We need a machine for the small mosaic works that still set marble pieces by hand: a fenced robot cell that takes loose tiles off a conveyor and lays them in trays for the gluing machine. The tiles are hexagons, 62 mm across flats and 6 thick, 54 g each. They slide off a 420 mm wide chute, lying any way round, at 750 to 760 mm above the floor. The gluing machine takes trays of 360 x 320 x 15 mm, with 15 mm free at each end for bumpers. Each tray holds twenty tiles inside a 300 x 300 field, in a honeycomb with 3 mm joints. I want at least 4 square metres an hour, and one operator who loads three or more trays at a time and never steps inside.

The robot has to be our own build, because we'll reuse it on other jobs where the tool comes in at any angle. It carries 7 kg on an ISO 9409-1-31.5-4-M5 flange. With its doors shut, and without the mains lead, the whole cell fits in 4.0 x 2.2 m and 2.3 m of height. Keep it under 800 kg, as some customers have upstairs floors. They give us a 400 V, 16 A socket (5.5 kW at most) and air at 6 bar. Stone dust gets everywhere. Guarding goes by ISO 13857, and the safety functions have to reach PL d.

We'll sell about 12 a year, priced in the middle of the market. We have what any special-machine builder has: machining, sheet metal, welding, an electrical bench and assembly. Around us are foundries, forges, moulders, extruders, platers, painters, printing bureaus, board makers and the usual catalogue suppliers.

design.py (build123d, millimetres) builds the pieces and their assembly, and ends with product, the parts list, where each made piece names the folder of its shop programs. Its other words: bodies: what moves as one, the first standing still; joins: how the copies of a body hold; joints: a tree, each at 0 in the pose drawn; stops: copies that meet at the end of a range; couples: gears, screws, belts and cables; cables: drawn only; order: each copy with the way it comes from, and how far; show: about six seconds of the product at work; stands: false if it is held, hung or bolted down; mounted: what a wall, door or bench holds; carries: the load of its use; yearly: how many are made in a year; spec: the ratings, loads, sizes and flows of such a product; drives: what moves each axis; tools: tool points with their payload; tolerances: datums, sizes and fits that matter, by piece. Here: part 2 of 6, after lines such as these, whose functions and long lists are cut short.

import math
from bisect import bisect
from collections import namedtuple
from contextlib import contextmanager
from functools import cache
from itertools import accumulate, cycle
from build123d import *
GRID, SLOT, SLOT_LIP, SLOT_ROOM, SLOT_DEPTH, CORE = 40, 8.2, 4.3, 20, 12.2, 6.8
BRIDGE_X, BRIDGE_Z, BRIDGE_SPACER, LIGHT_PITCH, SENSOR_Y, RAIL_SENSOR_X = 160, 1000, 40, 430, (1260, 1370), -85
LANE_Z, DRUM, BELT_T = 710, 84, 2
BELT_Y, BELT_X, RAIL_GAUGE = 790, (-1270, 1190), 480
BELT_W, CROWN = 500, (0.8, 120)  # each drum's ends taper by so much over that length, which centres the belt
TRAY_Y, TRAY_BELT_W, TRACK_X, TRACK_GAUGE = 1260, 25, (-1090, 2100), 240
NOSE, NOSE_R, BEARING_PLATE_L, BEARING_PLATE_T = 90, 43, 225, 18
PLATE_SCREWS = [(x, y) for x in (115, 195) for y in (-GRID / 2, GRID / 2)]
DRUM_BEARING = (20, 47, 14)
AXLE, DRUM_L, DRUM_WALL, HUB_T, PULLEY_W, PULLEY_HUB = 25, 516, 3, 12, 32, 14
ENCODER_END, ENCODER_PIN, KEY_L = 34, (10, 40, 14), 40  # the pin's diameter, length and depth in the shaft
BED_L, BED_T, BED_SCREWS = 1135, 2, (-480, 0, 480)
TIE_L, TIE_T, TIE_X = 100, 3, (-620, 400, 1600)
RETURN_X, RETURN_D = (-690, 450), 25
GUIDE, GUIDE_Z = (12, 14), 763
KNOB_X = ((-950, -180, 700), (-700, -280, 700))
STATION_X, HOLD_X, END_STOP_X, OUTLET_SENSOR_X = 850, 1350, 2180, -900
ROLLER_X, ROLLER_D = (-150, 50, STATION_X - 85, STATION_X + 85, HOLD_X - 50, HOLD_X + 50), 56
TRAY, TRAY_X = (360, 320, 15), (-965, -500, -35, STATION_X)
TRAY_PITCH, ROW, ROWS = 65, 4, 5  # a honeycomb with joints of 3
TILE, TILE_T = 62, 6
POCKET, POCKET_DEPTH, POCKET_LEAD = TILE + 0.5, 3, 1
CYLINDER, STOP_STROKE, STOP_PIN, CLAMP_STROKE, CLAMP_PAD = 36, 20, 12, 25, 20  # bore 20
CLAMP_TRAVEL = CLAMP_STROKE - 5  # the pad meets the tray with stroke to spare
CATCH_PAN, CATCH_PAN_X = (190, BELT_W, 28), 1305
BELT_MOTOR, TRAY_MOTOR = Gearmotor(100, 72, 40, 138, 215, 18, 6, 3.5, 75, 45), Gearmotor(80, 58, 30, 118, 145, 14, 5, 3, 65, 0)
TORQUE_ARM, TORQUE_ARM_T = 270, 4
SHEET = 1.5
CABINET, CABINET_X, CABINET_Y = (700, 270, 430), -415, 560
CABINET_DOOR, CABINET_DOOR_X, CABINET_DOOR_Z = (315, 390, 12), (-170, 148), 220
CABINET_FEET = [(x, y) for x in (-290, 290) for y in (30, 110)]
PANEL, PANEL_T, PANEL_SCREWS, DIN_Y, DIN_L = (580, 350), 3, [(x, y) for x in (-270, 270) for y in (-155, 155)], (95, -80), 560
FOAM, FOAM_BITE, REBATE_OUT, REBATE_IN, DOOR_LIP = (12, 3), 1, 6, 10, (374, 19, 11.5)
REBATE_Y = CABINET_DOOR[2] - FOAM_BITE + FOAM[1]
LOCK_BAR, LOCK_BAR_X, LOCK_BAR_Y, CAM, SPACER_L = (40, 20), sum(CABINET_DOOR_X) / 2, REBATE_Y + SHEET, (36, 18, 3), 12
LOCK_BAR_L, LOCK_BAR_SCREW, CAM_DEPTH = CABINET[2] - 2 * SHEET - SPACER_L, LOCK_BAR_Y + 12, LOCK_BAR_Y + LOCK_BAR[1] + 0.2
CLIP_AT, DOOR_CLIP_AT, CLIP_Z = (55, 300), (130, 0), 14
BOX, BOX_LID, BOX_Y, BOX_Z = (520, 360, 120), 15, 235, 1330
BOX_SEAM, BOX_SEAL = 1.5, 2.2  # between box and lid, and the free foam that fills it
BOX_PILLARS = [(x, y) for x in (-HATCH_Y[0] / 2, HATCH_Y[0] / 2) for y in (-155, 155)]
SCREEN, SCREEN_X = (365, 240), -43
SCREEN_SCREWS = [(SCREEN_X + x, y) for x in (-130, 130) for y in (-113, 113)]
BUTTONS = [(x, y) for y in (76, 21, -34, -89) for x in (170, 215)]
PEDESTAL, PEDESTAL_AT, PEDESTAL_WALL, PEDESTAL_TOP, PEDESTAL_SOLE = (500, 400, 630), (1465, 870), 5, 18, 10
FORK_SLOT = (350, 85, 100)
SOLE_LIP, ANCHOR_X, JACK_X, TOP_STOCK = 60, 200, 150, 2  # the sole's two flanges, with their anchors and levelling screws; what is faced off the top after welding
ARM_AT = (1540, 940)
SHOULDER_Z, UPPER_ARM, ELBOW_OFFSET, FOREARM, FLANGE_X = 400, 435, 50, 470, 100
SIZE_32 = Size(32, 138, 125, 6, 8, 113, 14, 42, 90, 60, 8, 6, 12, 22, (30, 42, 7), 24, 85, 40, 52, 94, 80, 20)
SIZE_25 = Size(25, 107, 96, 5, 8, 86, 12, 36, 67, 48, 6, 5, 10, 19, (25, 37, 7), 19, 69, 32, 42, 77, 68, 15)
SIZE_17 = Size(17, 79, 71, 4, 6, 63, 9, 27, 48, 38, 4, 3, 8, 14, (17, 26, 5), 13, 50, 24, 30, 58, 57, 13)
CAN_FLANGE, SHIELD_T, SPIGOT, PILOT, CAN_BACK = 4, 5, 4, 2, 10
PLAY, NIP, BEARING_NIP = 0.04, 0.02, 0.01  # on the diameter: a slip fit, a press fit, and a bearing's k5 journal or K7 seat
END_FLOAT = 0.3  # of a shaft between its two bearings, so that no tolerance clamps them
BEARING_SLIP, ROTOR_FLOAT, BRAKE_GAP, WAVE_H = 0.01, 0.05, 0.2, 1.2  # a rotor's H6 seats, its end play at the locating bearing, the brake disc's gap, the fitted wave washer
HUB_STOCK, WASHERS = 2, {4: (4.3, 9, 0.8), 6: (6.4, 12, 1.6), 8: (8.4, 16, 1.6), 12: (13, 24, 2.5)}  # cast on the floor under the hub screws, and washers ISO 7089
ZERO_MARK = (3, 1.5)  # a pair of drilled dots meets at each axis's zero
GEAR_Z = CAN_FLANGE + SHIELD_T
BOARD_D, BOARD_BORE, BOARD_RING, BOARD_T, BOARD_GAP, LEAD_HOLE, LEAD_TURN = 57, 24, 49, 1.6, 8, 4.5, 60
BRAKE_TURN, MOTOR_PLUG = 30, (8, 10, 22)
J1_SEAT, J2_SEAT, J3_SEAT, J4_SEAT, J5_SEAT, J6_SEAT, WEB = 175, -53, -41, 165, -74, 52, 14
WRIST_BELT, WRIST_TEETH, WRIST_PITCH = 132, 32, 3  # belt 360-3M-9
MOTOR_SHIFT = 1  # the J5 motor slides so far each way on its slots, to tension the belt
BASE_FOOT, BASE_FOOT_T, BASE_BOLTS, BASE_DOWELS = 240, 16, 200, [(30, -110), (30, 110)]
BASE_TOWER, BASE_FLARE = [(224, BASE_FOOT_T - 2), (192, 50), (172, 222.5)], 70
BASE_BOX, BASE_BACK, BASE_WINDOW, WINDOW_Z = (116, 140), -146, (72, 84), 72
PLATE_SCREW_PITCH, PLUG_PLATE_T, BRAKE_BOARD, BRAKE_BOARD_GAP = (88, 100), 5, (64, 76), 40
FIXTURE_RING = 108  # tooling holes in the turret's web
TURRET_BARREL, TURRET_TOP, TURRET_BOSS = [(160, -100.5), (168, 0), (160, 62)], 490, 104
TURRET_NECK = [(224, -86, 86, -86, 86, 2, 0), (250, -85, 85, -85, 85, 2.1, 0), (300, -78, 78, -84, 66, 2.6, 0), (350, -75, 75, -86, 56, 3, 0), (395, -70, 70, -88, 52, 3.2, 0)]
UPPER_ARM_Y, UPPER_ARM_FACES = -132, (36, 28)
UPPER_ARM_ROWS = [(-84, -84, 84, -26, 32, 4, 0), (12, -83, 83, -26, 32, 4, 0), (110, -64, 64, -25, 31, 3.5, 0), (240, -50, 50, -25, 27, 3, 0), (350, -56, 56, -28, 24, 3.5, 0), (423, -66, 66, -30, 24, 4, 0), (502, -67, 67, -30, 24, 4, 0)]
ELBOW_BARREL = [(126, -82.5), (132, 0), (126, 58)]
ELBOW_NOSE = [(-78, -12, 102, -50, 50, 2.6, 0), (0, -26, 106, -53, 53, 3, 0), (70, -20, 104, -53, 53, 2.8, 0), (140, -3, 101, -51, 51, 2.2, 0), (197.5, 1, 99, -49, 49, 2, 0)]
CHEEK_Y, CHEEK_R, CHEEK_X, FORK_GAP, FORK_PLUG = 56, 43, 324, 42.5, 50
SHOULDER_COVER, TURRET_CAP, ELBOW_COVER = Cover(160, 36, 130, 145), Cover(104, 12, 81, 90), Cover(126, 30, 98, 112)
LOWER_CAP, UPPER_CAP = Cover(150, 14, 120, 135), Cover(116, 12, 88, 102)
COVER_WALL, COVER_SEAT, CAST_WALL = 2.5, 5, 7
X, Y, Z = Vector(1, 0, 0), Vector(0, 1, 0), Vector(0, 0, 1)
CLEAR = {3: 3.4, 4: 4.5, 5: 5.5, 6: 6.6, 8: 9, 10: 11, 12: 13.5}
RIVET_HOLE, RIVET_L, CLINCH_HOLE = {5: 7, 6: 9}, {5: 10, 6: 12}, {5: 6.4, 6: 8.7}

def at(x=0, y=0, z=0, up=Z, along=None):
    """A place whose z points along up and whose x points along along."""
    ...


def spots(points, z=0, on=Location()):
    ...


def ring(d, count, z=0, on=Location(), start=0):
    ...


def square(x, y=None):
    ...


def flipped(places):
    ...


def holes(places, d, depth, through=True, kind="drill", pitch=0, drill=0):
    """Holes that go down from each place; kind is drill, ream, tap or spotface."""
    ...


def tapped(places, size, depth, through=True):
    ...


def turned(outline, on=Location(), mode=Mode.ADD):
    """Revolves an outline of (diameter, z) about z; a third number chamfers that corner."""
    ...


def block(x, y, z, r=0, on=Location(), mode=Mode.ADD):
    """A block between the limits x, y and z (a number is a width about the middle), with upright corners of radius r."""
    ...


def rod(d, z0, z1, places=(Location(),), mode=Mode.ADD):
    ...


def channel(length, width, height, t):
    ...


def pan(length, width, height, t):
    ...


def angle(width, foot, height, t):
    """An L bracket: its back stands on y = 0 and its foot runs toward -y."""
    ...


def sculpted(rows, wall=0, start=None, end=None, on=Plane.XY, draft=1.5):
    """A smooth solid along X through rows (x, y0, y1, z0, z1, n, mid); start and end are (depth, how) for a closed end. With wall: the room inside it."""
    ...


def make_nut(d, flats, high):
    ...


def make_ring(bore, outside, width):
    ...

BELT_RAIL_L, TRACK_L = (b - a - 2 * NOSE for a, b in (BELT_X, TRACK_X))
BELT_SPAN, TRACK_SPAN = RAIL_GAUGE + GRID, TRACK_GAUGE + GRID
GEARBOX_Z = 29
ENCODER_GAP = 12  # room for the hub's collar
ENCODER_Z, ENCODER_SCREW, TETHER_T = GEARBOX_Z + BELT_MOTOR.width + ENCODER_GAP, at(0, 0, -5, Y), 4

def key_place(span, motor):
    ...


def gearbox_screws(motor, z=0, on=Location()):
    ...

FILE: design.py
def make_shaft(span, motor=None, encoder=False, stock=0):
    """Between the bearings from z = 0 to span, with stock on its ground journals. A driven shaft has a keyed stub at +z; the head shaft's has a hole for the encoder's pin."""
    journal, end, edge, gap = DRUM_BEARING[0] + BEARING_NIP + stock, DRUM_BEARING[2] + 3, 0.6 + stock / 2, 2 * END_FLOAT
    high = [(motor.bore - NIP, span + end), (motor.bore - NIP, span + GEARBOX_Z + motor.width, 1), (0, span + GEARBOX_Z + motor.width)] if motor else [(0, span + end)]
    with BuildPart() as shaft:
        turned([(0, -end), (journal, -end, edge), (journal, gap), (AXLE, gap, 0.5), (AXLE, span - gap, 0.5), (journal, span - gap), (journal, span + end, edge), *high])
        if encoder:
            holes([Pos(0, 0, high[-1][1])], ENCODER_PIN[0], ENCODER_PIN[2], False, "ream")
        if motor:
            with BuildSketch(Plane(key_place(span, motor))):
                SlotOverall(KEY_L, motor.key - NIP)
            extrude(amount=-motor.key_depth, mode=Mode.SUBTRACT)
    return shaft.part


def make_key(motor):
    with BuildPart() as key:
        with BuildSketch(Plane.XY.offset(-motor.key_depth)):
            SlotOverall(KEY_L, motor.key)
        extrude(amount=motor.key)
    return key.part


def make_drum_tube():
    bore, (less, taper) = DRUM - 2 * DRUM_WALL, CROWN
    with BuildPart() as tube:
        turned([(bore, 0), (DRUM - less, 0), (DRUM, taper), (DRUM, DRUM_L - taper), (DRUM - less, DRUM_L), (bore, DRUM_L)])
    return tube.part


def make_drum_hub():
    with BuildPart() as hub:
        turned([(AXLE + 0.1, 0, 1), (DRUM - 2 * DRUM_WALL - 0.2, 0, 1), (DRUM - 2 * DRUM_WALL - 0.2, HUB_T, 1), (AXLE + 0.1, HUB_T, 1)])
    return hub.part


def make_pulley():
    end = PULLEY_W / 2 + PULLEY_HUB
    with BuildPart() as pulley:
        turned([(AXLE + 0.03, -PULLEY_W / 2, 0.5), (DRUM, -PULLEY_W / 2, 1), (DRUM, PULLEY_W / 2, 1), (48, PULLEY_W / 2), (48, end, 1), (AXLE + 0.03, end, 0.5)])
        tapped([at(24, 0, end - PULLEY_HUB / 2, X)], 6, 13)
    return pulley.part


def make_endless_belt(centres, d, t, width):
    with BuildPart() as belt:
        with BuildSketch():
            SlotCenterToCenter(centres, d + 2 * t)
            SlotCenterToCenter(centres, d, mode=Mode.SUBTRACT)
        extrude(amount=width / 2, both=True)
    return belt.part


def slider(length, gauge, t, drop, stations):
    """A channel between two rails, drawn upside down; its flanges are screwed into the rails' upper slots."""
    channel(length, gauge - GRID, drop + 14, t)
    rod(CLEAR[6], 0, t, [at(x, side * (gauge - GRID) / 2, drop, -side * Y) for x in stations for side in (-1, 1)], Mode.SUBTRACT)


def make_slider_bed():
    with BuildPart() as bed:
        slider(BED_L, RAIL_GAUGE, BED_T, DRUM / 2 - GRID / 2, BED_SCREWS)
    return bed.part


def make_track_tie():
    with BuildPart() as tie:
        slider(TIE_L, TRACK_GAUGE, TIE_T, GRID / 2, (-30, 30))
    return tie.part


STRIP_END = 25  # room for a slot nut, and for the strip to grow
WEAR_STRIP_HALF = [(1.8, -0.5), (1.8, -SLOT_LIP - 2), (3.8, -SLOT_LIP - 2), (SLOT / 2 + 0.5, -SLOT_LIP - 0.5), (SLOT / 2 + 0.5, -SLOT_LIP), (SLOT / 2 - 0.1, -SLOT_LIP), (SLOT / 2 - 0.1, 0), (GRID / 2 - 1, 0), (GRID / 2 - 1, 3.5), (13.5, 3.5), (13.5, 2)]
WEAR_STRIP = WEAR_STRIP_HALF + [(-x, y) for x, y in WEAR_STRIP_HALF[::-1]]


def make_wear_strip():
    with BuildPart() as strip:
        with BuildSketch():
            Polygon(*WEAR_STRIP, align=None)
        extrude(amount=TRACK_L - 2 * STRIP_END)
    return strip.part


def make_guide(side):
    """Along z; its pins stand out toward +x."""
    with BuildPart() as guide:
        block(*GUIDE, (0, BELT_RAIL_L))
        tapped([at(GUIDE[0] / 2, 0, x - BELT_X[0] - NOSE, X) for x in KNOB_X[side]], 6, GUIDE[0])
    return guide.part


def make_guide_pin():
    with BuildPart() as pin:
        turned([(0, -11), (6, -11, 0.6), (6, 0), (8, 0), (8, 38, 0.8), (0, 38)])
        with BuildSketch(Plane.XY.offset(38)):
            RegularPolygon(2, 6, major_radius=False)
        extrude(amount=-4, mode=Mode.SUBTRACT)
    return pin.part


def make_guide_holder():
    """z = 0 lies on the rail, with the screw in its upper slot; y is up."""
    rise = GUIDE_Z - LANE_Z - GRID / 2
    with BuildPart() as holder:
        block(24, (-12, rise + 14), (0, 19), 3)
        holes([Pos(0, 0, 19)], CLEAR[6], 19)
        holes([Pos(0, rise, 19)], 8.2, 19)
        tapped([at(0, rise + 14, 9.5, Y)], 6, 12)
    return holder.part


def make_star_knob():
    with BuildPart() as knob:
        with BuildSketch(Plane.XY.offset(34)):
            Circle(17)
            with PolarLocations(20, 6):
                Circle(6, mode=Mode.SUBTRACT)
        extrude(amount=9)
        turned([(0, 0), (6, 0, 0.6), (6, 20), (13, 20), (15, 34), (0, 34)])
    return knob.part


RETURN_Z = LANE_Z - DRUM / 2 - BELT_T - RETURN_D / 2
RETURN_HOLES = [(-13, 0), (13, 0), (0, RETURN_Z - LANE_Z + GRID / 2)]


def make_return_bracket():
    with BuildPart() as bracket:
        with BuildSketch() as plan:
            Polygon((-24, 12), (-24, -26), (-12, -52), (12, -52), (24, -26), (24, 12), align=None)
            fillet(plan.vertices(), 4)
        extrude(amount=4)
        rod(CLEAR[6], 0, 4, spots(RETURN_HOLES), Mode.SUBTRACT)
    return bracket.part


def make_return_axle():
    with BuildPart() as axle:
        turned([(6, 0), (16, 0), (16, 4), (10, 4), (10, BELT_SPAN - 4), (16, BELT_SPAN - 4), (16, BELT_SPAN), (6, BELT_SPAN), (6, BELT_SPAN - 14), (0, BELT_SPAN - 14), (0, 14), (6, 14)])
    return axle.part


def make_return_roller():
    with BuildPart() as roller:
        turned([(10.1, 4.1), (RETURN_D, 4.1, 1), (RETURN_D, BELT_SPAN - 4.1, 1), (10.1, BELT_SPAN - 4.1), (10.1, BELT_SPAN - 16), (RETURN_D - 3, BELT_SPAN - 16), (RETURN_D - 3, 16), (10.1, 16)])
    return roller.part


TRAY_OVERHANG, ROD_OUT, CYLINDER_HOLES, CYLINDER_T = (TRAY[1] - TRACK_SPAN) / 2, 42, 13, 26
ROLLER_REACH, CLAMP_REACH = TRAY_OVERHANG + ROLLER_D / 2, TRAY_OVERHANG + CLAMP_TRAVEL + CLAMP_STROKE + ROD_OUT


def side_bracket(reach):
    """Drawn upside down: its back lies on the track and its shelf is level with the track's top."""
    angle(50, reach + 13, GRID / 2 + 14, 4)
    rod(CLEAR[6], 0, 4, [at(x, 0, GRID / 2, -Y) for x in (-13, 13)], Mode.SUBTRACT)


def make_roller_bracket():
    """The slot lets the roller be set to the tray's edge."""
    with BuildPart() as bracket:
        side_bracket(ROLLER_REACH)
        with BuildSketch():
            with Locations((0, -ROLLER_REACH)):
                SlotCenterToCenter(4, 8.4, rotation=90)
        extrude(amount=4, mode=Mode.SUBTRACT)
    return bracket.part


def make_clamp_bracket():
    with BuildPart() as bracket:
        side_bracket(CLAMP_REACH)
        tapped([at(x, -CLAMP_REACH, 0, -Z) for x in (-CYLINDER_HOLES, CYLINDER_HOLES)], 4, 4)
    return bracket.part


GUARD_T, GUARD_SCREWS = 3, PLATE_SCREWS[:2]
END_STOP_T, END_STOP_SCREWS = 5, [(-135, GRID / 2), (-105, GRID / 2)]


def make_nip_guard():
    """Shuts the inner side of an outer pulley, as the bearing plate does the other; the pulley's axis is on the origin."""
    with BuildPart() as guard:
        block((-15, 135), DRUM - 2, (0, GUARD_T), 4)
        with BuildSketch():
            with Locations((-15, 0)):
                SlotCenterToCenter(30, 52)
        extrude(amount=GUARD_T, mode=Mode.SUBTRACT)
        rod(CLEAR[6], 0, GUARD_T, spots(GUARD_SCREWS), Mode.SUBTRACT)
    return guard.part


def make_end_stop():
    """Reaches over the hub of an inner pulley, whose axis is on the origin, and stands up into the trays' way; y is up."""
    face, top = END_STOP_X - TRACK_X[1], DRUM / 2 + BELT_T + TRAY[2]
    with BuildPart() as stop:
        with BuildSketch() as plan:
            Polygon((-150, 6), (-45, 6), (-25, 26), (face + 15, 26), (face + 15, top), (face, top), (face, 41), (-150, 41), align=None)
            fillet(plan.vertices(), 2)
        extrude(amount=END_STOP_T)
        rod(CLEAR[6], 0, END_STOP_T, spots(END_STOP_SCREWS), Mode.SUBTRACT)
    return stop.part


def make_catch_pan():
    with BuildPart() as catch:
        pan(*CATCH_PAN, SHEET)
    return catch.part


def make_roller_stud():
    with BuildPart() as stud:
        turned([(0, -13), (8, -13, 0.6), (8, 0), (18, 0), (18, 6), (12, 6), (12, 28.2), (0, 28.2)])
        with BuildSketch(Plane.XY.offset(28.2)):
            RegularPolygon(10, 6)
        extrude(amount=6)
    return stud.part


def make_side_roller():
    with BuildPart() as roller:
        turned([(12.1, 6.1), (ROLLER_D, 6.1, 1.5), (ROLLER_D, 28.1, 2.5), (12.1, 28.1)])
    return roller.part


def make_cylinder_case(stroke):
    """Its rod points to +z; the two screws cross it at z = 0, and it lies on y = -13."""
    with BuildPart() as case:
        block(CYLINDER, CYLINDER_T, (-15, stroke + 12), 2)
        turned([(0, -6), (20, -6), (20, stroke + 2), (10.1, stroke + 2), (10.1, stroke + 12), (0, stroke + 12)], mode=Mode.SUBTRACT)
        rod(CLEAR[4], 0, CYLINDER_T, [at(x, -CYLINDER_T / 2, 0, Y) for x in (-CYLINDER_HOLES, CYLINDER_HOLES)], Mode.SUBTRACT)
    return case.part


def make_cylinder_rod(stroke, pad):
    with BuildPart() as piston:
        turned([(0, -6), (19.9, -6), (19.9, 2), (10, 2), (10, stroke + 22), (pad, stroke + 22), (pad, stroke + ROD_OUT, 1.5), (0, stroke + ROD_OUT)])
    return piston.part


def make_gearmotor(motor):
    """A worm gearbox with its motor toward -x and its worm on +y; z = 0 is the face for the torque arm."""
    half, worm = motor.box / 2, at(0, motor.centres, motor.width / 2, -X)
    with BuildPart() as unit:
        block(motor.box, (-half, motor.centres + 0.6 * half), (0, motor.width), 12)
        nose, tail = half + 14, half + motor.length
        turned([(0, half), (0.6 * motor.motor, half), (0.6 * motor.motor, nose), (0.85 * motor.motor, nose + 6), (0.85 * motor.motor, tail - 50), (motor.motor, tail - 50), (motor.motor, tail, 14), (0, tail)], worm)
        for turn in range(0, 180, 15):
            block(motor.motor - 3, 3, (nose + 14, tail - 50), on=worm * Rot(0, 0, turn))
        block((-tail + 60, -nose - 14), (motor.centres - 38, motor.centres + 38), (motor.width / 2, motor.width / 2 + motor.motor / 2 + 28), 8)
        turned([(0, 0), (36.1, 0), (36.1, 10), (50.1, 10), (50.1, motor.width - 10), (36.1, motor.width - 10), (36.1, motor.width), (0, motor.width)], mode=Mode.SUBTRACT)
        rod(6, 0, 9.5, gearbox_screws(motor) + flipped(gearbox_screws(motor, motor.width)), Mode.SUBTRACT)
    return unit.part


def make_gear_output(motor):
    with BuildPart() as output:
        turned([(motor.bore, 0), (36, 0), (36, 10.1), (50, 10.1), (50, motor.width - 10.1), (36, motor.width - 10.1), (36, motor.width), (motor.bore, motor.width)])
        block((0, motor.bore / 2 + motor.key - motor.key_depth + 0.3), motor.key, (0, motor.width), mode=Mode.SUBTRACT)
    return output.part


def make_torque_arm():
    """Drilled for both gearboxes."""
    with BuildPart() as arm:
        with BuildSketch() as plan:
            Polygon((-40, -42), (42, -42), (TORQUE_ARM + 15, 5), (TORQUE_ARM + 15, 35), (42, 42), (-40, 42), align=None)
            fillet(plan.vertices(), 10)
            Circle(20, mode=Mode.SUBTRACT)
        extrude(amount=TORQUE_ARM_T)
        rod(CLEAR[6], 0, TORQUE_ARM_T, gearbox_screws(BELT_MOTOR) + gearbox_screws(TRAY_MOTOR), Mode.SUBTRACT)
        rod(CLEAR[8], 0, TORQUE_ARM_T, [Pos(TORQUE_ARM, GRID / 2)], Mode.SUBTRACT)
    return arm.part


def make_belt_encoder():
    """Its tether reaches down to a screw in the gearbox's outer face."""
    with BuildPart() as encoder:
        turned([(20.1, 0), (58, 0), (58, ENCODER_END, 2), (0, ENCODER_END), (0, ENCODER_END - 4), (30.1, ENCODER_END - 4), (30.1, 6), (20.1, 6)])
        block((24, BELT_MOTOR.ring / 2 + 8), 14, (-ENCODER_GAP, TETHER_T), 2)
        rod(CLEAR[6], -ENCODER_GAP, TETHER_T, [Pos(BELT_MOTOR.ring / 2, 0)], Mode.SUBTRACT)
    return encoder.part


def make_encoder_hub():
    with BuildPart() as hub:
        turned([(ENCODER_PIN[0] + PLAY, -10, 0.5), (20, -10, 0.5), (20, 6.1), (30, 6.1), (30, ENCODER_END - 4.1), (ENCODER_PIN[0] + PLAY, ENCODER_END - 4.1)])
        rod(4, 0, 11, [ENCODER_SCREW], Mode.SUBTRACT)
    return hub.part


POCKETS = [((i - (ROWS - 1) / 2) * TRAY_PITCH * math.sin(math.radians(60)), (k - (ROW - 1) / 2 + (-1) ** i / 4) * TRAY_PITCH) for i in range(ROWS) for k in range(ROW)]
BUFFERS = [[at(side * TRAY[0] / 2, y, TRAY[2] / 2, side * X) for y in (-145, 145)] for side in (-1, 1)]


def hexagon(flats, r):
    with BuildSketch() as shape:
        RegularPolygon(flats / 2, 6, major_radius=False)
        fillet(shape.vertices(), r)
    return shape.sketch


def make_tray():
    """Each pocket has a lead-in, wider than the arm and the camera stray."""
    pocket = hexagon(POCKET, 4.5)
    with BuildPart() as tray:
        block(*TRAY[:2], (0, TRAY[2]), 5)
        extrude([place * pocket.face() for place in spots(POCKETS, TRAY[2])], -POCKET_DEPTH, mode=Mode.SUBTRACT)
        chamfer([edge for wire in tray.faces().sort_by(Axis.Z)[-1].inner_wires() for edge in wire.edges()], POCKET_LEAD)
        holes(BUFFERS[0] + BUFFERS[1], 6, 12, False)
    return tray.part


def make_tray_buffer():
    with BuildPart() as buffer:
        turned([(0, -10), (6.6, -10, 1), (6.6, 0), (13, 0), (12, 10, 2), (0, 10)])
    return buffer.part


def make_tile():
    with BuildPart() as tile:
        extrude(hexagon(TILE, 5), TILE_T)
    return tile.part


def make_sensor():
    with BuildPart() as sensor:
        block(32, (-10, 62), (0, 9), 3)
        block(32, (14, 62), (0, 26), 4)
        rod(CLEAR[6], 0, 9, mode=Mode.SUBTRACT)
    return sensor.part


def make_light_bar():
    with BuildPart() as light:
        block(LIGHT_PITCH + 30, 24, (0, 4), 3)
        block(LIGHT_PITCH - 30, (-34, 12), (0, 36), 5)
        rod(CLEAR[6], 0, 4, spots([(side * LIGHT_PITCH / 2, 0) for side in (-1, 1)]), Mode.SUBTRACT)
    return light.part


AIR_VALVES, TOOL_AIR = (10, 40, 70), -20  # for stop, clamp and hold; the tool's air leaves ahead of the dump valve, so that a stop drops no tile


def make_air_unit():
    """Shut-off valve, filter regulator with gauge, dump valve and three solenoid valves on one back plate."""
    with BuildPart() as unit:
        block(220, 36, (0, 4), 4)
        block((-90, 90), (-22, 22), (4, 48), 4)
        turned([(0, -105), (30, -105, 8), (38, -22), (38, 22), (32, 22), (30, 62, 3), (0, 62)], at(-50, 0, 26, Y))
        turned([(0, 48), (40, 48), (40, 66, 2), (0, 66)], Pos(-50, 0))
        for x in AIR_VALVES:
            block((x - 11, x + 11), (22, 66), (10, 42), 2)
        rod(CLEAR[6], 0, 4, spots([(-100, 0), (100, 0)]), Mode.SUBTRACT)
    return unit.part


# ---------------------------------------------------------------- cabinet, operator box and pedestal
BUTTON_HOLE, GLAND_HOLE, OUTLET_HOLE, INLET_HOLE = 22.5, 20.5, 32.5, 40.5  # IEC 60947-5-1, M20, M32 and M40
CABINET_WINDOW = (CABINET_DOOR_X[0] - CABINET_DOOR[0] / 2 - 2.5, CABINET_DOOR_X[1] + CABINET_DOOR[0] / 2 + 2.5)
# Control gear on the two rails: name, rail, width, height, depth
GEAR = [("Breaker", 0, 54, 85, 70), ("Power supply", 0, 60, 125, 115), ("PLC", 0, 130, 90, 80), ("Safety relay", 0, 90, 100, 115), ("Ethernet switch", 0, 30, 110, 80), ("Vision controller", 0, 60, 130, 120),
        ("Contactor", 1, 45, 80, 90), ("Contactor", 1, 45, 80, 90), ("Drive breaker", 1, 54, 85, 70), ("Inverter", 1, 72, 143, 130), ("Inverter", 1, 72, 143, 130), ("Terminal block", 1, 120, 50, 45)]


def make_cabinet_shell():
    """Back, roof and floor; the back lies on z = 0 and the floor is the flange at -y."""
    w, d, h = CABINET
    with BuildPart() as shell:
        channel(w, h, d - SHEET, SHEET)
        rod(CLEAR[5], 0, SHEET, spots(PANEL_SCREWS), Mode.SUBTRACT)
        rod(CLEAR[5], 0, SHEET, [at(x, -h / 2, d - y, Y) for x, y in CABINET_FEET], Mode.SUBTRACT)
        rod(CLEAR[5], 0, SHEET, [at(LOCK_BAR_X, side * h / 2, d - LOCK_BAR_SCREW, -side * Y) for side in (-1, 1)], Mode.SUBTRACT)
    return shell.part


def make_cabinet_side(*openings):
    """x runs from the front to the back and y is up."""
    _, d, h = CABINET
    with BuildPart() as side:
        with BuildSketch() as plan:
            with Locations((SHEET, SHEET)):
                Rectangle(d - 2 * SHEET, h - 2 * SHEET, align=Align.MIN)
            fillet(plan.vertices().group_by(Axis.X)[-1], SHEET)
        extrude(amount=SHEET)
        for size, points in openings:
            rod(size, 0, SHEET, spots(points), Mode.SUBTRACT)
    return side.part


def make_cabinet_front():
    w, _, h = CABINET
    with BuildPart() as front:
        block(w, (0, h), (0, SHEET), 2)
        block(CABINET_WINDOW, CABINET_DOOR[1] + 5, (0, SHEET), 1, Pos(0, CABINET_DOOR_Z), Mode.SUBTRACT)
    return front.part


WINDOW = (CABINET_WINDOW[1] - CABINET_WINDOW[0], CABINET_DOOR[1] + 5)


def make_cabinet_rebate():
    """Its flanges are welded to the back of the front, and its corners shut."""
    with BuildPart() as rebate:
        pan(*(side + 2 * REBATE_OUT for side in WINDOW), REBATE_Y, SHEET)
        block(*(side - 2 * REBATE_IN for side in WINDOW), (0, SHEET), 2, mode=Mode.SUBTRACT)
    return rebate.part


def make_cabinet_seal():
    with BuildPart() as seal:
        block(*(side - 2 * REBATE_IN + 2 * FOAM[0] for side in WINDOW), (0, FOAM[1]))
        block(*(side - 2 * REBATE_IN for side in WINDOW), (0, FOAM[1]), mode=Mode.SUBTRACT)
    return seal.part


def make_cabinet_door(controls=()):
    """Seen from inside. The folded corners are welded shut before coating; they are drawn open"""
    with BuildPart() as door:
        pan(*CABINET_DOOR, SHEET)
        if controls:
            rod(BUTTON_HOLE, 0, SHEET, spots((-x, y) for x, y in controls), Mode.SUBTRACT)
    return door.part


LOCK_BAR_NUTS = [at(0, side * (LOCK_BAR_L / 2 - SHEET), LOCK_BAR_SCREW - LOCK_BAR_Y, -side * Y) for side in (-1, 1)]


def make_lock_bar():
    with BuildPart() as bar:
        pan(LOCK_BAR[0], LOCK_BAR_L, LOCK_BAR[1], SHEET)
        rod(CLINCH_HOLE[5], -SHEET, 0, LOCK_BAR_NUTS, Mode.SUBTRACT)
    return bar.part


def make_door_lip():
    """Its back is welded inside the left door's flange, and its foot reaches behind the right door's."""
    with BuildPart() as lip:
        angle(*DOOR_LIP, SHEET)
    return lip.part


def make_lip_seal():
    with BuildPart() as seal:
        block(DOOR_LIP[0], (-FOAM[0] - 2 * SHEET - 0.5, -2 * SHEET - 0.5), (SHEET, SHEET + FOAM[1]))
    return seal.part


def make_lock_case():
    """A quarter-turn lock for a 22.5 hole; z = 0 is the door's face."""
    with BuildPart() as case:
        block(30, (-26, 22), (0, 9), 8)
        rod(22, 0.5 - CAM_DEPTH, 0)
        turned([(0, -CAM_DEPTH), (12.1, -CAM_DEPTH), (12.1, -10.1), (16.1, -10.1), (16.1, 0.1), (12.1, 0.1), (12.1, 9), (0, 9)], mode=Mode.SUBTRACT)
        with BuildSketch():
            Circle(9.6)
            with Locations((-2, 2)):
                Rectangle(12, 12, align=(Align.MIN, Align.MAX), mode=Mode.INTERSECT)
        extrude(amount=-10, mode=Mode.SUBTRACT)
    return case.part


def make_lock_barrel():
    """Its square end drives the cam, and its lug ends the quarter turn."""
    with BuildPart() as barrel:
        turned([(0, -CAM_DEPTH), (12, -CAM_DEPTH), (12, -10), (16, -10), (16, 0), (12, 0), (12, 9, 0.5), (0, 9)])
        block((0, 9), 4, (-9, -1))
        block(8, 8, (0.5 - CAM_DEPTH - CAM[2], -CAM_DEPTH))
        block(2, 8, (2, 9), mode=Mode.SUBTRACT)
        rod(5, -CAM_DEPTH - CAM[2], 8 - CAM_DEPTH, mode=Mode.SUBTRACT)
    return barrel.part


def make_lock_cam():
    """It points to -y when the lock is open."""
    with BuildPart() as cam:
        block(CAM[1], (-CAM[0], CAM[1] / 2), (-CAM[2], 0), 6)
        block(8.05, 8.05, (-CAM[2], 0), mode=Mode.SUBTRACT)
    return cam.part


DIN_SCREWS = [(x, y) for y in DIN_Y for x in (15 - DIN_L / 2, DIN_L / 2 - 15)]


def make_gear_plate():
    with BuildPart() as plate:
        block(*PANEL, (0, PANEL_T), 3)
        holes(spots(PANEL_SCREWS + DIN_SCREWS, PANEL_T), CLINCH_HOLE[5], PANEL_T)
    return plate.part


def make_din_rail():
    """EN 60715, 35 x 7.5."""
    half = [(13.5, 0), (13.5, 6.5), (17.5, 6.5), (17.5, 7.5), (12.5, 7.5), (12.5, 1)]
    with BuildPart() as rail:
        with BuildSketch(Plane.YZ):
            Polygon(*half, *((-y, z) for y, z in half[::-1]), align=None)
        extrude(amount=DIN_L / 2, both=True)
        rod(CLEAR[5], 0, 1, spots((x, 0) for x, _ in DIN_SCREWS[:2]), Mode.SUBTRACT)
    return rail.part


def terminals(w, h):
    count = min(w // 10, 12)
    return [((k + 0.5) * w / count - w / 2, side * (h / 2 - 6)) for k in range(count) for side in (-1, 1)]


def make_gear(name):
    """A unit that clips onto the rail, with a row of terminals above and below."""
    w, h, d = next(g[2:] for g in GEAR if g[0] == name)
    with BuildPart() as unit:
        block(w, h, (4, 0.7 * d), 2)
        block(w, h - 24, (0.7 * d, d), 2)
        block(w, 33.8, (4, 6.5), mode=Mode.SUBTRACT)
        block(w, 35.1, (6.5, 7.5), mode=Mode.SUBTRACT)
        rod(5, 0.7 * d - 4, d, spots(terminals(w, h)), Mode.SUBTRACT)
    return unit.part


def make_control(kind):
    """A panel device for a 22.5 hole; z = 0 is the panel's face."""
    with BuildPart() as device:
        turned([(0, -42), (22, -42, 1), (22, 0), (0, 0)])
        if kind == "meter":
            block(34, 44, (0, 7), 2)
            block(22, 12, (6, 7), on=Pos(0, 6), mode=Mode.SUBTRACT)
        elif kind == "isolator":
            turned([(0, 0), (26, 0), (26, 4), (44, 4), (42, 16, 2), (0, 16)])
            block(11, 46, (16, 32), 4)
        elif kind == "stop":
            turned([(0, 0), (26, 0), (26, 4), (29, 4), (29, 14), (20, 14), (20, 22), (40, 24), (40, 32), (30, 38), (0, 40)])
        else:
            block(30, (-15, 27), (0, 2), 3)
            turned([(0, 2), (29, 2), (28, 11, 1), (23, 11), (23, 13, 1), (0, 13)])
            if kind in ("selector", "key"):
                block(*((6, 22, (13, 26), 2) if kind == "selector" else (2.5, 24, (13, 48), 1)))
    return device.part


def make_collar(w, h):
    with BuildPart() as collar:
        block(w, h, (0, 4), 6)
        rod(26.1, 0, 4, mode=Mode.SUBTRACT)
    return collar.part


def make_cable_clip():
    """A ring along y on a self-adhesive foot."""
    with BuildPart() as clip:
        block(20, 20, (0, 3), 2)
        block(6, 8, (3, CLIP_Z - 7))
        turned([(13, -4), (17, -4), (17, 4), (13, 4)], at(0, 0, CLIP_Z, Y))
    return clip.part


def make_ring_nut(d):
    return make_nut(d, d + 5, 5)


BOX_GLAND = at(-BOX[0] / 2 + 50, -BOX[1] / 2, BOX[2] / 2, -Y)


def make_operator_box():
    """The folded corners of box and lid are welded shut before coating; they are drawn open"""
    with BuildPart() as box:
        pan(*BOX, SHEET)
        rod(CLEAR[6], 0, SHEET, spots(BOX_PILLARS), Mode.SUBTRACT)
        rod(OUTLET_HOLE, -SHEET, 0, [BOX_GLAND], Mode.SUBTRACT)
    return box.part


def make_box_seal():
    """A T section: its bar is stuck inside the box's rim, and its stem lies on that rim, at z = 0."""
    with BuildPart() as seal:
        block(*BOX[:2], (0, BOX_SEAL))
        block(*(side - 2 * SHEET for side in BOX[:2]), 12)
        block(*(side - 2 * SHEET - 4 for side in BOX[:2]), 12, mode=Mode.SUBTRACT)
    return seal.part

def make_operator_lid():
    """Seen from inside."""
    with BuildPart() as lid:
        pan(*BOX[:2], BOX_LID - BOX_SEAM, SHEET)
        block(SCREEN[0] - 28, SCREEN[1] - 28, (0, SHEET), 2, Pos(-SCREEN_X, 0), Mode.SUBTRACT)
        for d, points in ((BUTTON_HOLE, BUTTONS), (CLEAR[5], BOX_PILLARS), (CLEAR[4], SCREEN_SCREWS)):
            rod(d, 0, SHEET, spots((-x, y) for x, y in points), Mode.SUBTRACT)
    return lid.part


PILLAR_L = BOX[2] + BOX_LID - 2 * SHEET


def make_pillar():
    with BuildPart() as pillar:
        with BuildSketch():
            RegularPolygon(5, 6, major_radius=False)
        extrude(amount=PILLAR_L)
        rod(6, -13, 0)
        rod(5, PILLAR_L - 14, PILLAR_L, mode=Mode.SUBTRACT)
    return pillar.part


def make_touch_panel():
    with BuildPart() as panel:
        block(*SCREEN, (0, 8), 5)
        block(SCREEN[0] - 30, SCREEN[1] - 38, (-48, 0), 3)
        block(SCREEN[0] - 62, SCREEN[1] - 66, (5, 8), mode=Mode.SUBTRACT)
        rod(4, 0, 7, spots((x - SCREEN_X, y) for x, y in SCREEN_SCREWS), Mode.SUBTRACT)
    return panel.part


def make_touch_glass():
    with BuildPart() as glass:
        block(SCREEN[0] - 62, SCREEN[1] - 66, (5, 7))
    return glass.part


def make_floor_unit(size, fan):
    """A cased unit on a foot plate that stands out at front and back, with its front toward -y."""
    w, d, h = size
    with BuildPart() as unit:
        block(w, d, (0, h), 5)
        block(w, d + 44, (0, 3), 4)
        rod(CLEAR[6], 0, 3, spots(square(w - 40, d + 24)), Mode.SUBTRACT)
        front = at(0, -d / 2, 0, -Y)
        for k in range(6):
            block((15 - w / 2, min(w / 2 - 15, 60)), 5, (-3, 0), on=front * Pos(0, 50 + 16 * k), mode=Mode.SUBTRACT)
        if fan:
            turned([(0, 0), (80, 0), (76, 10), (40, 10), (38, 24, 3), (0, 24)], front * Pos(w / 2 - 110, h - 55))
            block(60, 36, (0, 22), 4, front * Pos(-w / 2 + 170, h - 45))
    return unit.part


PEDESTAL_RISE = PEDESTAL[2] - PEDESTAL_TOP - PEDESTAL_SOLE
ARM_OFFSET = Pos(ARM_AT[0] - PEDESTAL_AT[0], ARM_AT[1] - PEDESTAL_AT[1]) * Rot(0, 0, 180)


def make_pedestal_half():
    """x is up when it stands."""
    with BuildPart() as half:
        channel(PEDESTAL_RISE, PEDESTAL[0], PEDESTAL[1] / 2, PEDESTAL_WALL)
        block(FORK_SLOT[1], FORK_SLOT[0], (0, PEDESTAL_WALL), 5, Pos(FORK_SLOT[2] - PEDESTAL_SOLE - PEDESTAL_RISE / 2, 0), Mode.SUBTRACT)
    return half.part


def on_sole(x, z=0, on=Location()):
    return spots(square(2 * x, PEDESTAL[1] + SOLE_LIP), z, on)


def make_pedestal_sole():
    """The anchors stand outside the column, where a drill reaches them."""
    with BuildPart() as sole:
        block(PEDESTAL[0], PEDESTAL[1] + 2 * SOLE_LIP, (0, PEDESTAL_SOLE), 10)
        block(PEDESTAL[0] - 160, PEDESTAL[1] - 160, (0, PEDESTAL_SOLE), 20, mode=Mode.SUBTRACT)
        rod(18, 0, PEDESTAL_SOLE, on_sole(ANCHOR_X), Mode.SUBTRACT)
        tapped(on_sole(JACK_X, PEDESTAL_SOLE), 12, PEDESTAL_SOLE)
    return sole.part


def make_pedestal_top():
    with BuildPart() as top:
        block(*PEDESTAL[:2], (0, PEDESTAL_TOP), 10)
        tapped(spots(square(BASE_BOLTS), PEDESTAL_TOP, ARM_OFFSET), 12, PEDESTAL_TOP)
        holes(spots(BASE_DOWELS, PEDESTAL_TOP, ARM_OFFSET), 8, PEDESTAL_TOP, kind="ream")
    return top.part


# ---------------------------------------------------------------- arm: joint cartridges
def output_z(s):
    return GEAR_Z + s.length


def can_end(s):
    return -s.stack - 4 - CAN_BACK


def brake_end(s):
    return can_end(s) - s.brake_l


def board_z(s):
    return brake_end(s) - BOARD_GAP


def case_screws(s, z, on=Location()):
    return ring(s.ring, s.count, z, on, 180 / s.count)


def hub_screws(s, z, on=Location()):
    return ring(s.hub_ring, 8, z, on, 22.5)


def hub_dowel(s, z, on=Location()):
    return on * Pos(0, s.hub_ring / 2, z)


def lead_hole(z):
    return ring(BOARD_RING, 1, z, start=LEAD_TURN)


def brake_screws(z, on=Location()):
    return flipped(ring(BOARD_RING, 3, z, on, BRAKE_TURN))


def rear_bearing_z(s):
    return can_end(s) + CAN_BACK - s.bearing[2]


def motor_screws(s, z, depth):
    """The size 17 motor, which also drives the wrist belt, has slots along x."""
    if s is not SIZE_17:
        return holes(case_screws(s, z), CLEAR[s.screw], depth)
    with BuildSketch(Plane.XY.offset(z)) as slots:
        with Locations(*(place.position for place in case_screws(s, 0))):
            SlotCenterToCenter(2 * MOTOR_SHIFT, CLEAR[s.screw])
    extrude(slots.sketch, -depth, mode=Mode.SUBTRACT)


def make_motor_can(s):
    """The rear bearing goes in from behind, against the shoulder."""
    seat, floor = s.bearing[1] + BEARING_SLIP, can_end(s) + CAN_BACK
    with BuildPart() as can:
        turned([(seat, can_end(s), 0.4), (s.can - PLAY, can_end(s), 1), (s.can - PLAY, 0), (s.flange, 0, 0.3), (s.flange, CAN_FLANGE, 0.3), (s.stator, CAN_FLANGE, 0.5), (s.stator, floor + 2),
                (s.bearing[1] - 4, floor + 2), (s.bearing[1] - 4, floor), (seat, floor)])
        motor_screws(s, CAN_FLANGE, CAN_FLANGE)
        tapped(brake_screws(can_end(s)), 3, 8, through=False)
        holes(flipped(lead_hole(can_end(s))), LEAD_HOLE, CAN_BACK + 2, through=False)
        turned([(0, 0), (LEAD_HOLE, 0), (0, 0.3 * LEAD_HOLE)], lead_hole(floor + 2)[0], Mode.SUBTRACT)
    return can.part


def shield(s, depth):
    """The bearing's seat opens toward -z."""
    seat, back = s.bearing[1] + BEARING_SLIP, CAN_FLANGE - SPIGOT
    turned([(seat, back, 0.4), (s.stator - PLAY, back, 0.5), (s.stator - PLAY, CAN_FLANGE), (s.flange, CAN_FLANGE, 0.3), (s.flange, GEAR_Z, 0.3), (s.hub + 6 - PLAY, GEAR_Z), (s.hub + 6 - PLAY, GEAR_Z + PILOT, 0.5),
            (s.bearing[1] - 4, GEAR_Z + PILOT), (s.bearing[1] - 4, back + depth), (seat, back + depth)])


def make_motor_shield(s):
    """The front bearing slides in its seat, against a wave washer."""
    with BuildPart() as part:
        shield(s, s.bearing[2] + WAVE_H)
        motor_screws(s, GEAR_Z, SHIELD_T)
    return part.part


def make_wave_washer(s):
    return make_ring(s.bearing[1] - 4, s.bearing[1] - 0.3, WAVE_H + 0.3)


def make_rotor_shaft(s, stock=0):
    """Both ends are ground; stock is what the lathe leaves on them."""
    d, collar, edge, back, nose = s.bearing[0] + BEARING_NIP + stock, s.bearing[0] + 2.5, 0.5 + stock / 2, brake_end(s) - 5, GEAR_Z + s.cup - 1
    with BuildPart() as shaft:
        turned([(s.bore, back, 0.3), (d, back, edge), (d, can_end(s) + CAN_BACK), (collar, can_end(s) + CAN_BACK, 0.3), (collar, 0, 0.3), (d, 0), (d, nose, edge), (s.bore, nose, 0.3)])
    return shaft.part


def make_stator(s):
    """The lamination stack with its potted winding heads; the lower one carries the lead frame."""
    frame = min(s.rotor + 1, BOARD_RING - LEAD_HOLE)
    with BuildPart() as stator:
        turned([(frame, -2 - s.stack), (s.stator - PLAY, -2 - s.stack), (s.stator - PLAY, -7), (s.stator - 4, -7), (s.stator - 4, -2), (s.rotor + 4, -2), (s.rotor + 1, -7), (s.rotor + 1, 2 - s.stack), (frame, -s.stack)])
    return stator.part


def make_rotor(s):
    with BuildPart() as rotor:
        turned([(s.bearing[0] + 2.5 + PLAY, 3 - s.stack), (s.rotor, 3 - s.stack), (s.rotor, -7), (s.bearing[0] + 2.5 + PLAY, -7)])
    return rotor.part


def make_brake(s):
    """Coil, springs and armature plate; the disc lies between armature and counter plate. Its spigot centres it in the can and shuts the rear bearing's outer ring in."""
    z, (d, seat, _), nose = can_end(s), s.bearing, rear_bearing_z(s) - ROTOR_FLOAT
    with BuildPart() as brake:
        turned([(d + 5, brake_end(s)), (s.brake, brake_end(s), 1), (s.brake, z), (seat - NIP, z), (seat - NIP, nose, 0.3), (seat - 4, nose), (seat - 4, z), (d + 5, z), (d + 5, z - 2), (43, z - 2), (43, z - 5), (d + 5, z - 5)])
        rod(CLEAR[3], brake_end(s), z, ring(BOARD_RING, 3, start=BRAKE_TURN), Mode.SUBTRACT)
        rod(3, brake_end(s), brake_end(s) + 7.5, ring(BOARD_RING, 3), Mode.SUBTRACT)
        rod(LEAD_HOLE, brake_end(s), z, lead_hole(0), Mode.SUBTRACT)
    return brake.part


def make_brake_disc(s):
    """Its hub holds the rear bearing's inner ring against the shaft's collar."""
    z, d = can_end(s), s.bearing[0]
    with BuildPart() as disc:
        turned([(d + PLAY, z - 10), (d + 4, z - 10), (d + 4, z - 5 + BRAKE_GAP), (42, z - 5 + BRAKE_GAP), (42, z - 2 - BRAKE_GAP), (d + 2.5, z - 2 - BRAKE_GAP), (d + 2.5, rear_bearing_z(s)), (d + PLAY, rear_bearing_z(s))])
    return disc.part


def make_standoff(length):
    """Hexagon 5.5, with its M3 stud toward -z."""
    with BuildPart() as post:
        with BuildSketch():
            RegularPolygon(2.75, 6, major_radius=False)
        extrude(amount=length)
        rod(3, -5, 0)
        rod(3, length - 6, length, mode=Mode.SUBTRACT)
    return post.part


def make_motor_plug():
    """The keyed pair, mated and latched; the motor's own lead enters at z = 0."""
    w, d, length = MOTOR_PLUG
    with BuildPart() as plug:
        block(w - 1, d, (0, 13), 0.5)
        block(w - 2, d - 1, (13, length), 0.5)
        block(3, (0, d / 2 + 1.5), (9, 19))
    return plug.part


def make_encoder_ring(s):
    return make_ring(s.bearing[0] + PLAY, 40, 4)


def make_encoder_board():
    """Its parts face +z, away from the motor; the sensors lie underneath, over the magnet ring. The notch lets it come off past the motor's lead."""
    with BuildPart() as board:
        turned([(BOARD_BORE, 0), (BOARD_D, 0), (BOARD_D, BOARD_T), (BOARD_BORE, BOARD_T)])
        rod(3.2, 0, BOARD_T, ring(BOARD_RING, 3), Mode.SUBTRACT)
        block((0, BOARD_D), LEAD_HOLE, (0, BOARD_T), 2, Rot(0, 0, -LEAD_TURN) * Pos((BOARD_RING - LEAD_HOLE) / 2, 0), Mode.SUBTRACT)
    return board.part


def race(s, play):
    """The crossed roller's raceway, from its lower end up."""
    z = output_z(s) - 10
    return [(s.hub + play, z - 3), (s.hub + 6 + play, z), (s.hub + play, z + 3)]


def make_reducer_case(s):
    top = output_z(s) - 4
    with BuildPart() as case:
        turned([(s.hub + 6, GEAR_Z), (s.flange, GEAR_Z, 0.5), (s.flange, GEAR_Z + s.lip, 0.5), (s.body - PLAY, GEAR_Z + s.lip), (s.body - PLAY, top, 0.5), (s.hub + 0.1, top), *race(s, 0.1)[::-1],
                (s.hub + 0.1, GEAR_Z + 2.5), (s.hub + 6, GEAR_Z + 2.5)])
        rod(CLEAR[s.screw], GEAR_Z, GEAR_Z + s.lip, case_screws(s, 0), Mode.SUBTRACT)
    return case.part


def make_reducer_output(s):
    top = output_z(s)
    with BuildPart() as output:
        turned([(s.hub - 5, GEAR_Z + 3), (s.hub, GEAR_Z + 3), *race(s, 0), (s.hub, top - 3), (s.hub - PLAY, top - 3), (s.hub - PLAY, top, 0.5), (s.bore - 1 + PLAY, top), (s.bore - 1 + PLAY, GEAR_Z + s.cup), (s.hub - 5, GEAR_Z + s.cup)])
        rod(s.hub_screw, top - 2 * s.hub_screw - 1, top, hub_screws(s, 0), Mode.SUBTRACT)
        rod(s.dowel - NIP, top - s.dowel, top, [hub_dowel(s, 0)], Mode.SUBTRACT)
    return output.part


def make_wave_generator(s):
    """Its hub stops on the front bearing's inner ring, and that on the shaft's collar."""
    d, _, width = s.bearing
    bore = d + BEARING_NIP - NIP
    with BuildPart() as cam:
        turned([(bore, width, 0.3), (d + 2.5, width), (d + 2.5, GEAR_Z + 3), (d + 8, GEAR_Z + 3), (d + 8, GEAR_Z + 5), (s.hub - 5.2, GEAR_Z + 5), (s.hub - 5.2, GEAR_Z + s.cup - 1, 0.5), (bore, GEAR_Z + s.cup - 1)])
    return cam.part


def make_cable_tube(s):
    return make_ring(s.bore - 2, s.bore - 1, output_z(s) - board_z(s) + 2)


def make_v_ring(s):
    """Drawn free: it is stretched by 2 % onto the reducer's case, and the next link's face bends its lip back by 0.8."""
    top, bore = output_z(s) - PILOT + 0.8, round(0.978 * s.body, 1)
    with BuildPart() as seal:
        turned([(bore, top - 8), (s.body + 8, top - 8), (s.body + 8, top - 4), (s.body + 3, top - 4), (s.body + 8, top), (s.body + 6, top), (s.body, top - 4), (bore, top - 4)])
    return seal.part


# ---------------------------------------------------------------- arm: castings and covers
J1_ON, J2_ON, J3_ON = Pos(0, 0, J1_SEAT), at(0, J2_SEAT, SHOULDER_Z, -Y), at(0, J3_SEAT, 0, -Y)
J4_ON, J5_ON, J6_ON = at(J4_SEAT, 0, ELBOW_OFFSET, X), at(FOREARM, J5_SEAT, 0, Y), at(J6_SEAT, 0, 0, X) * Rot(0, 0, LEAD_TURN)
WRIST_MOTOR_ON = at(FOREARM - WRIST_BELT, -CHEEK_Y, 0, -Y)
# Where each link lies on the output before it, in that link's own frame; z points into the link
J1_HUB = Pos(0, 0, J1_SEAT + output_z(SIZE_32))
J2_HUB, J3_HUB = at(0, J2_SEAT - output_z(SIZE_32), 0, -Y), at(0, J3_SEAT - output_z(SIZE_25), UPPER_ARM, -Y)
J4_HUB, J5_HUB = at(J4_SEAT + output_z(SIZE_17), 0, 0, X), at(0, J5_SEAT + output_z(SIZE_17), 0, Y)
BASE_WINDOW_ON = at(BASE_BACK, 0, WINDOW_Z, -X, -Y)
SHOULDER_COVER_ON, TURRET_CAP_ON, ELBOW_COVER_ON = at(0, TURRET_BARREL[-1][1], SHOULDER_Z, Y), Pos(0, 0, TURRET_TOP), at(0, ELBOW_BARREL[-1][1], 0, Y)
LOWER_CAP_ON, UPPER_CAP_ON = (at(0, UPPER_ARM_Y - face, z, -Y) for face, z in zip(UPPER_ARM_FACES, (0, UPPER_ARM)))
NECK_PLANE, UPPER_ARM_PLANE, NOSE_PLANE = Plane((0, 0, 0), Z, Y), Plane((0, UPPER_ARM_Y, 0), Z, -Y), Plane((0, 0, 0), X, -Y)


def solid_of_revolution(rows, on):
    turned([(0, rows[0][1]), *rows, (0, rows[-1][1])], on)


def cut_seat(s, on):
    """The counterbore, seat, pilot bore H7 and tapped holes for a cartridge."""
    turned([(0, -WEB - 0.5), (s.can, -WEB - 0.5), (s.can, 0, 0.5), (s.flange + 6, 0), (s.flange + 6, output_z(s)), (0, output_z(s))], on, Mode.SUBTRACT)
    tapped(case_screws(s, 0, on), s.screw, WEB + 0.5)


def cut_hub(s, on, floor, cables=True):
    """The pilot H7, screw holes and dowel hole that take a reducer's output."""
    turned([(0, -PILOT), (s.hub + 1, -PILOT), (s.hub, 0.5 - PILOT), (s.hub, 0), (0, 0)], on, Mode.SUBTRACT)
    holes(flipped(hub_screws(s, 0, on)), CLEAR[s.hub_screw], floor)
    holes(flipped([hub_dowel(s, 0, on)]), s.dowel, floor, kind="ream")
    if cables:
        holes(flipped([on]), s.bore, floor)


def screw_seat(s):
    """The inner and outer diameter of the ring that the hub screws' washers cover."""
    washer = WASHERS[s.hub_screw][1]
    return s.hub_ring - washer, s.hub_ring + washer + 1


def cut_screw_seat(s, on, opened=False):
    """The stock on a cored floor is faced off under the washers; opened, the floor lets a cutter through that faces it from behind."""
    inner, outer = screw_seat(s)
    rod(outer, s.floor, s.floor + HUB_STOCK, [on], Mode.SUBTRACT)
    if opened:
        rod(inner, 0, s.floor, [on], Mode.SUBTRACT)


def cut_zero_marks(skin, *sights):
    """Each sight is a point on a joint's axis and a way out from it; the dot lies where that leaves the skin, square to it."""
    for start, way in sights:
        point, normal = max(skin.find_intersection_points(Axis(start, way)), key=lambda hit: hit[0].dot(way))
        holes([Plane(point + normal * 0.1, z_dir=normal).location], *ZERO_MARK, through=False)


def cut_cover_screws(cover, on):
    tapped(ring(cover.ring, 4, 0, on, 45), 4, 8, through=False)


@cache
def base_skin():
    with BuildPart() as skin:
        with BuildSketch():
            RectangleRounded(BASE_FOOT, BASE_FOOT, 22)
        extrude(amount=BASE_FOOT_T, taper=2)
        with BuildSketch():
            with Locations(((BASE_BACK - 25) / 2, 0)):
                RectangleRounded(25 - BASE_BACK, BASE_BOX[0], 10)
        extrude(amount=BASE_BOX[1], taper=1.5)
        with BuildSketch(Plane.XZ) as tower:
            Polygon((0, BASE_TOWER[0][1]), *((d / 2, z) for d, z in BASE_TOWER), (0, BASE_TOWER[-1][1]), align=None)
            fillet(tower.vertices().group_by(Axis.Y)[1], BASE_FLARE)
        revolve(axis=Axis.Z)
    return skin.part


@cache
def base_room():
    """The tower's wall grows thicker all the way up to the seat, which feeds it as it freezes"""
    with BuildPart() as room:
        solid_of_revolution([(186, 0), (180, 45), (165, 110), (154, J1_SEAT - WEB - 6), (142, J1_SEAT - WEB)], Location())
        block((BASE_BACK + 10, 0), BASE_BOX[0] - 22, (0, BASE_BOX[1] - 9), 6)
    return room.part


def make_base():
    with BuildPart() as base:
        add(base_skin())
        add(base_room(), mode=Mode.SUBTRACT)
        block(BASE_FOOT, 2 * BASE_FOOT, (0, 30), on=BASE_WINDOW_ON, mode=Mode.SUBTRACT)
        block(*BASE_WINDOW, (-11, 0), 9, BASE_WINDOW_ON, Mode.SUBTRACT)
        tapped(spots(square(*PLATE_SCREW_PITCH), 0, BASE_WINDOW_ON), 4, 7.5, through=False)
        cut_seat(SIZE_32, J1_ON)
        holes(flipped(spots(square(BASE_BOLTS))), CLEAR[12], BASE_FOOT_T)
        holes(flipped(spots(BASE_DOWELS)), 8, 12, False, "ream")
        cut_zero_marks(base_skin(), ((0, 0, BASE_TOWER[-1][1] - 5), Y))
    return base.part


@cache
def turret_skin():
    with BuildPart() as skin:
        add(sculpted(TURRET_NECK, on=NECK_PLANE))
        solid_of_revolution(TURRET_BARREL, at(0, 0, SHOULDER_Z, Y))
        rod(TURRET_BOSS, SHOULDER_Z, TURRET_TOP)
    return skin.part


@cache
def turret_room():
    with BuildPart() as room:
        add(sculpted(TURRET_NECK, CAST_WALL + 1, on=NECK_PLANE))
        block(300, 300, (0, J1_HUB.position.Z + SIZE_32.floor + HUB_STOCK), mode=Mode.SUBTRACT)
        rod(TURRET_BARREL[0][0], -WEB, 80, [J2_ON], Mode.SUBTRACT)
        solid_of_revolution([(140, J2_SEAT + WEB), (150, J2_SEAT + WEB + 5), (150, 30), (SHOULDER_COVER.opening, 48), (SHOULDER_COVER.opening, TURRET_BARREL[-1][1])], at(0, 0, SHOULDER_Z, Y))
        rod(TURRET_CAP.opening, SHOULDER_Z, TURRET_TOP)
    return room.part


def make_turret():
    with BuildPart() as turret:
        add(turret_skin())
        add(turret_room(), mode=Mode.SUBTRACT)
        cut_hub(SIZE_32, J1_HUB, SIZE_32.floor, cables=False)
        cut_screw_seat(SIZE_32, J1_HUB, opened=True)
        cut_seat(SIZE_32, J2_ON)
        holes(ring(FIXTURE_RING, 4, 0, J2_ON), CLEAR[6], WEB + 0.5)
        cut_cover_screws(SHOULDER_COVER, SHOULDER_COVER_ON)
        cut_cover_screws(TURRET_CAP, TURRET_CAP_ON)
        cut_zero_marks(turret_skin(), ((0, 0, TURRET_NECK[0][0] + 5), Y), ((0, TURRET_BARREL[0][1] + 5, SHOULDER_Z), -X))
    return turret.part


UPPER_ARM_ENDS = dict(start=(84, "z"), end=(67, "z"), on=UPPER_ARM_PLANE)
UPPER_ARM_HUBS = ((SIZE_32, J2_HUB, LOWER_CAP, LOWER_CAP_ON, 154), (SIZE_25, J3_HUB, UPPER_CAP, UPPER_CAP_ON, 122))


@cache
def upper_arm_skin():
    with BuildPart() as skin:
        add(sculpted(UPPER_ARM_ROWS, **UPPER_ARM_ENDS))
        for _, hub, cap, cap_on, d in UPPER_ARM_HUBS:
            middle, face = (hub.position.Y - y for y in (UPPER_ARM_Y, cap_on.position.Y))
            solid_of_revolution([(d, -PILOT), (d + 3, middle), (cap.d, face)], hub)
    return skin.part


@cache
def upper_arm_room():
    with BuildPart() as room:
        add(sculpted(UPPER_ARM_ROWS, CAST_WALL, **UPPER_ARM_ENDS))
        for s, hub, cap, cap_on, _ in UPPER_ARM_HUBS:
            rod(cap.opening + 8, -PILOT, s.floor + HUB_STOCK, [hub], Mode.SUBTRACT)
            solid_of_revolution([(cap.opening - 8, s.floor + HUB_STOCK), (cap.opening, s.floor + HUB_STOCK + 4), (cap.opening, hub.position.Y - cap_on.position.Y)], hub)
    return room.part


def make_upper_arm():
    with BuildPart() as arm:
        add(upper_arm_skin())
        add(upper_arm_room(), mode=Mode.SUBTRACT)
        for s, hub, cap, cap_on, _ in UPPER_ARM_HUBS:
            cut_hub(s, hub, s.floor)
            cut_screw_seat(s, hub)
            cut_cover_screws(cap, cap_on)
        cut_zero_marks(upper_arm_skin(), *((hub.position - 16 * Y, -X) for _, hub, *_ in UPPER_ARM_HUBS))
    return arm.part


@cache
def elbow_skin():
    with BuildPart() as skin:
        add(sculpted(ELBOW_NOSE, start=(62, "dome"), on=NOSE_PLANE))
        solid_of_revolution(ELBOW_BARREL, at(up=Y))
        with BuildSketch():
            with Locations((ELBOW_NOSE[0][0] + 2.5, 0)):
                Polygon((0, 0), (1, 30), (-10, 30), (-10, -30), (1, -30), align=None)
        extrude(amount=100, mode=Mode.SUBTRACT)
    return skin.part
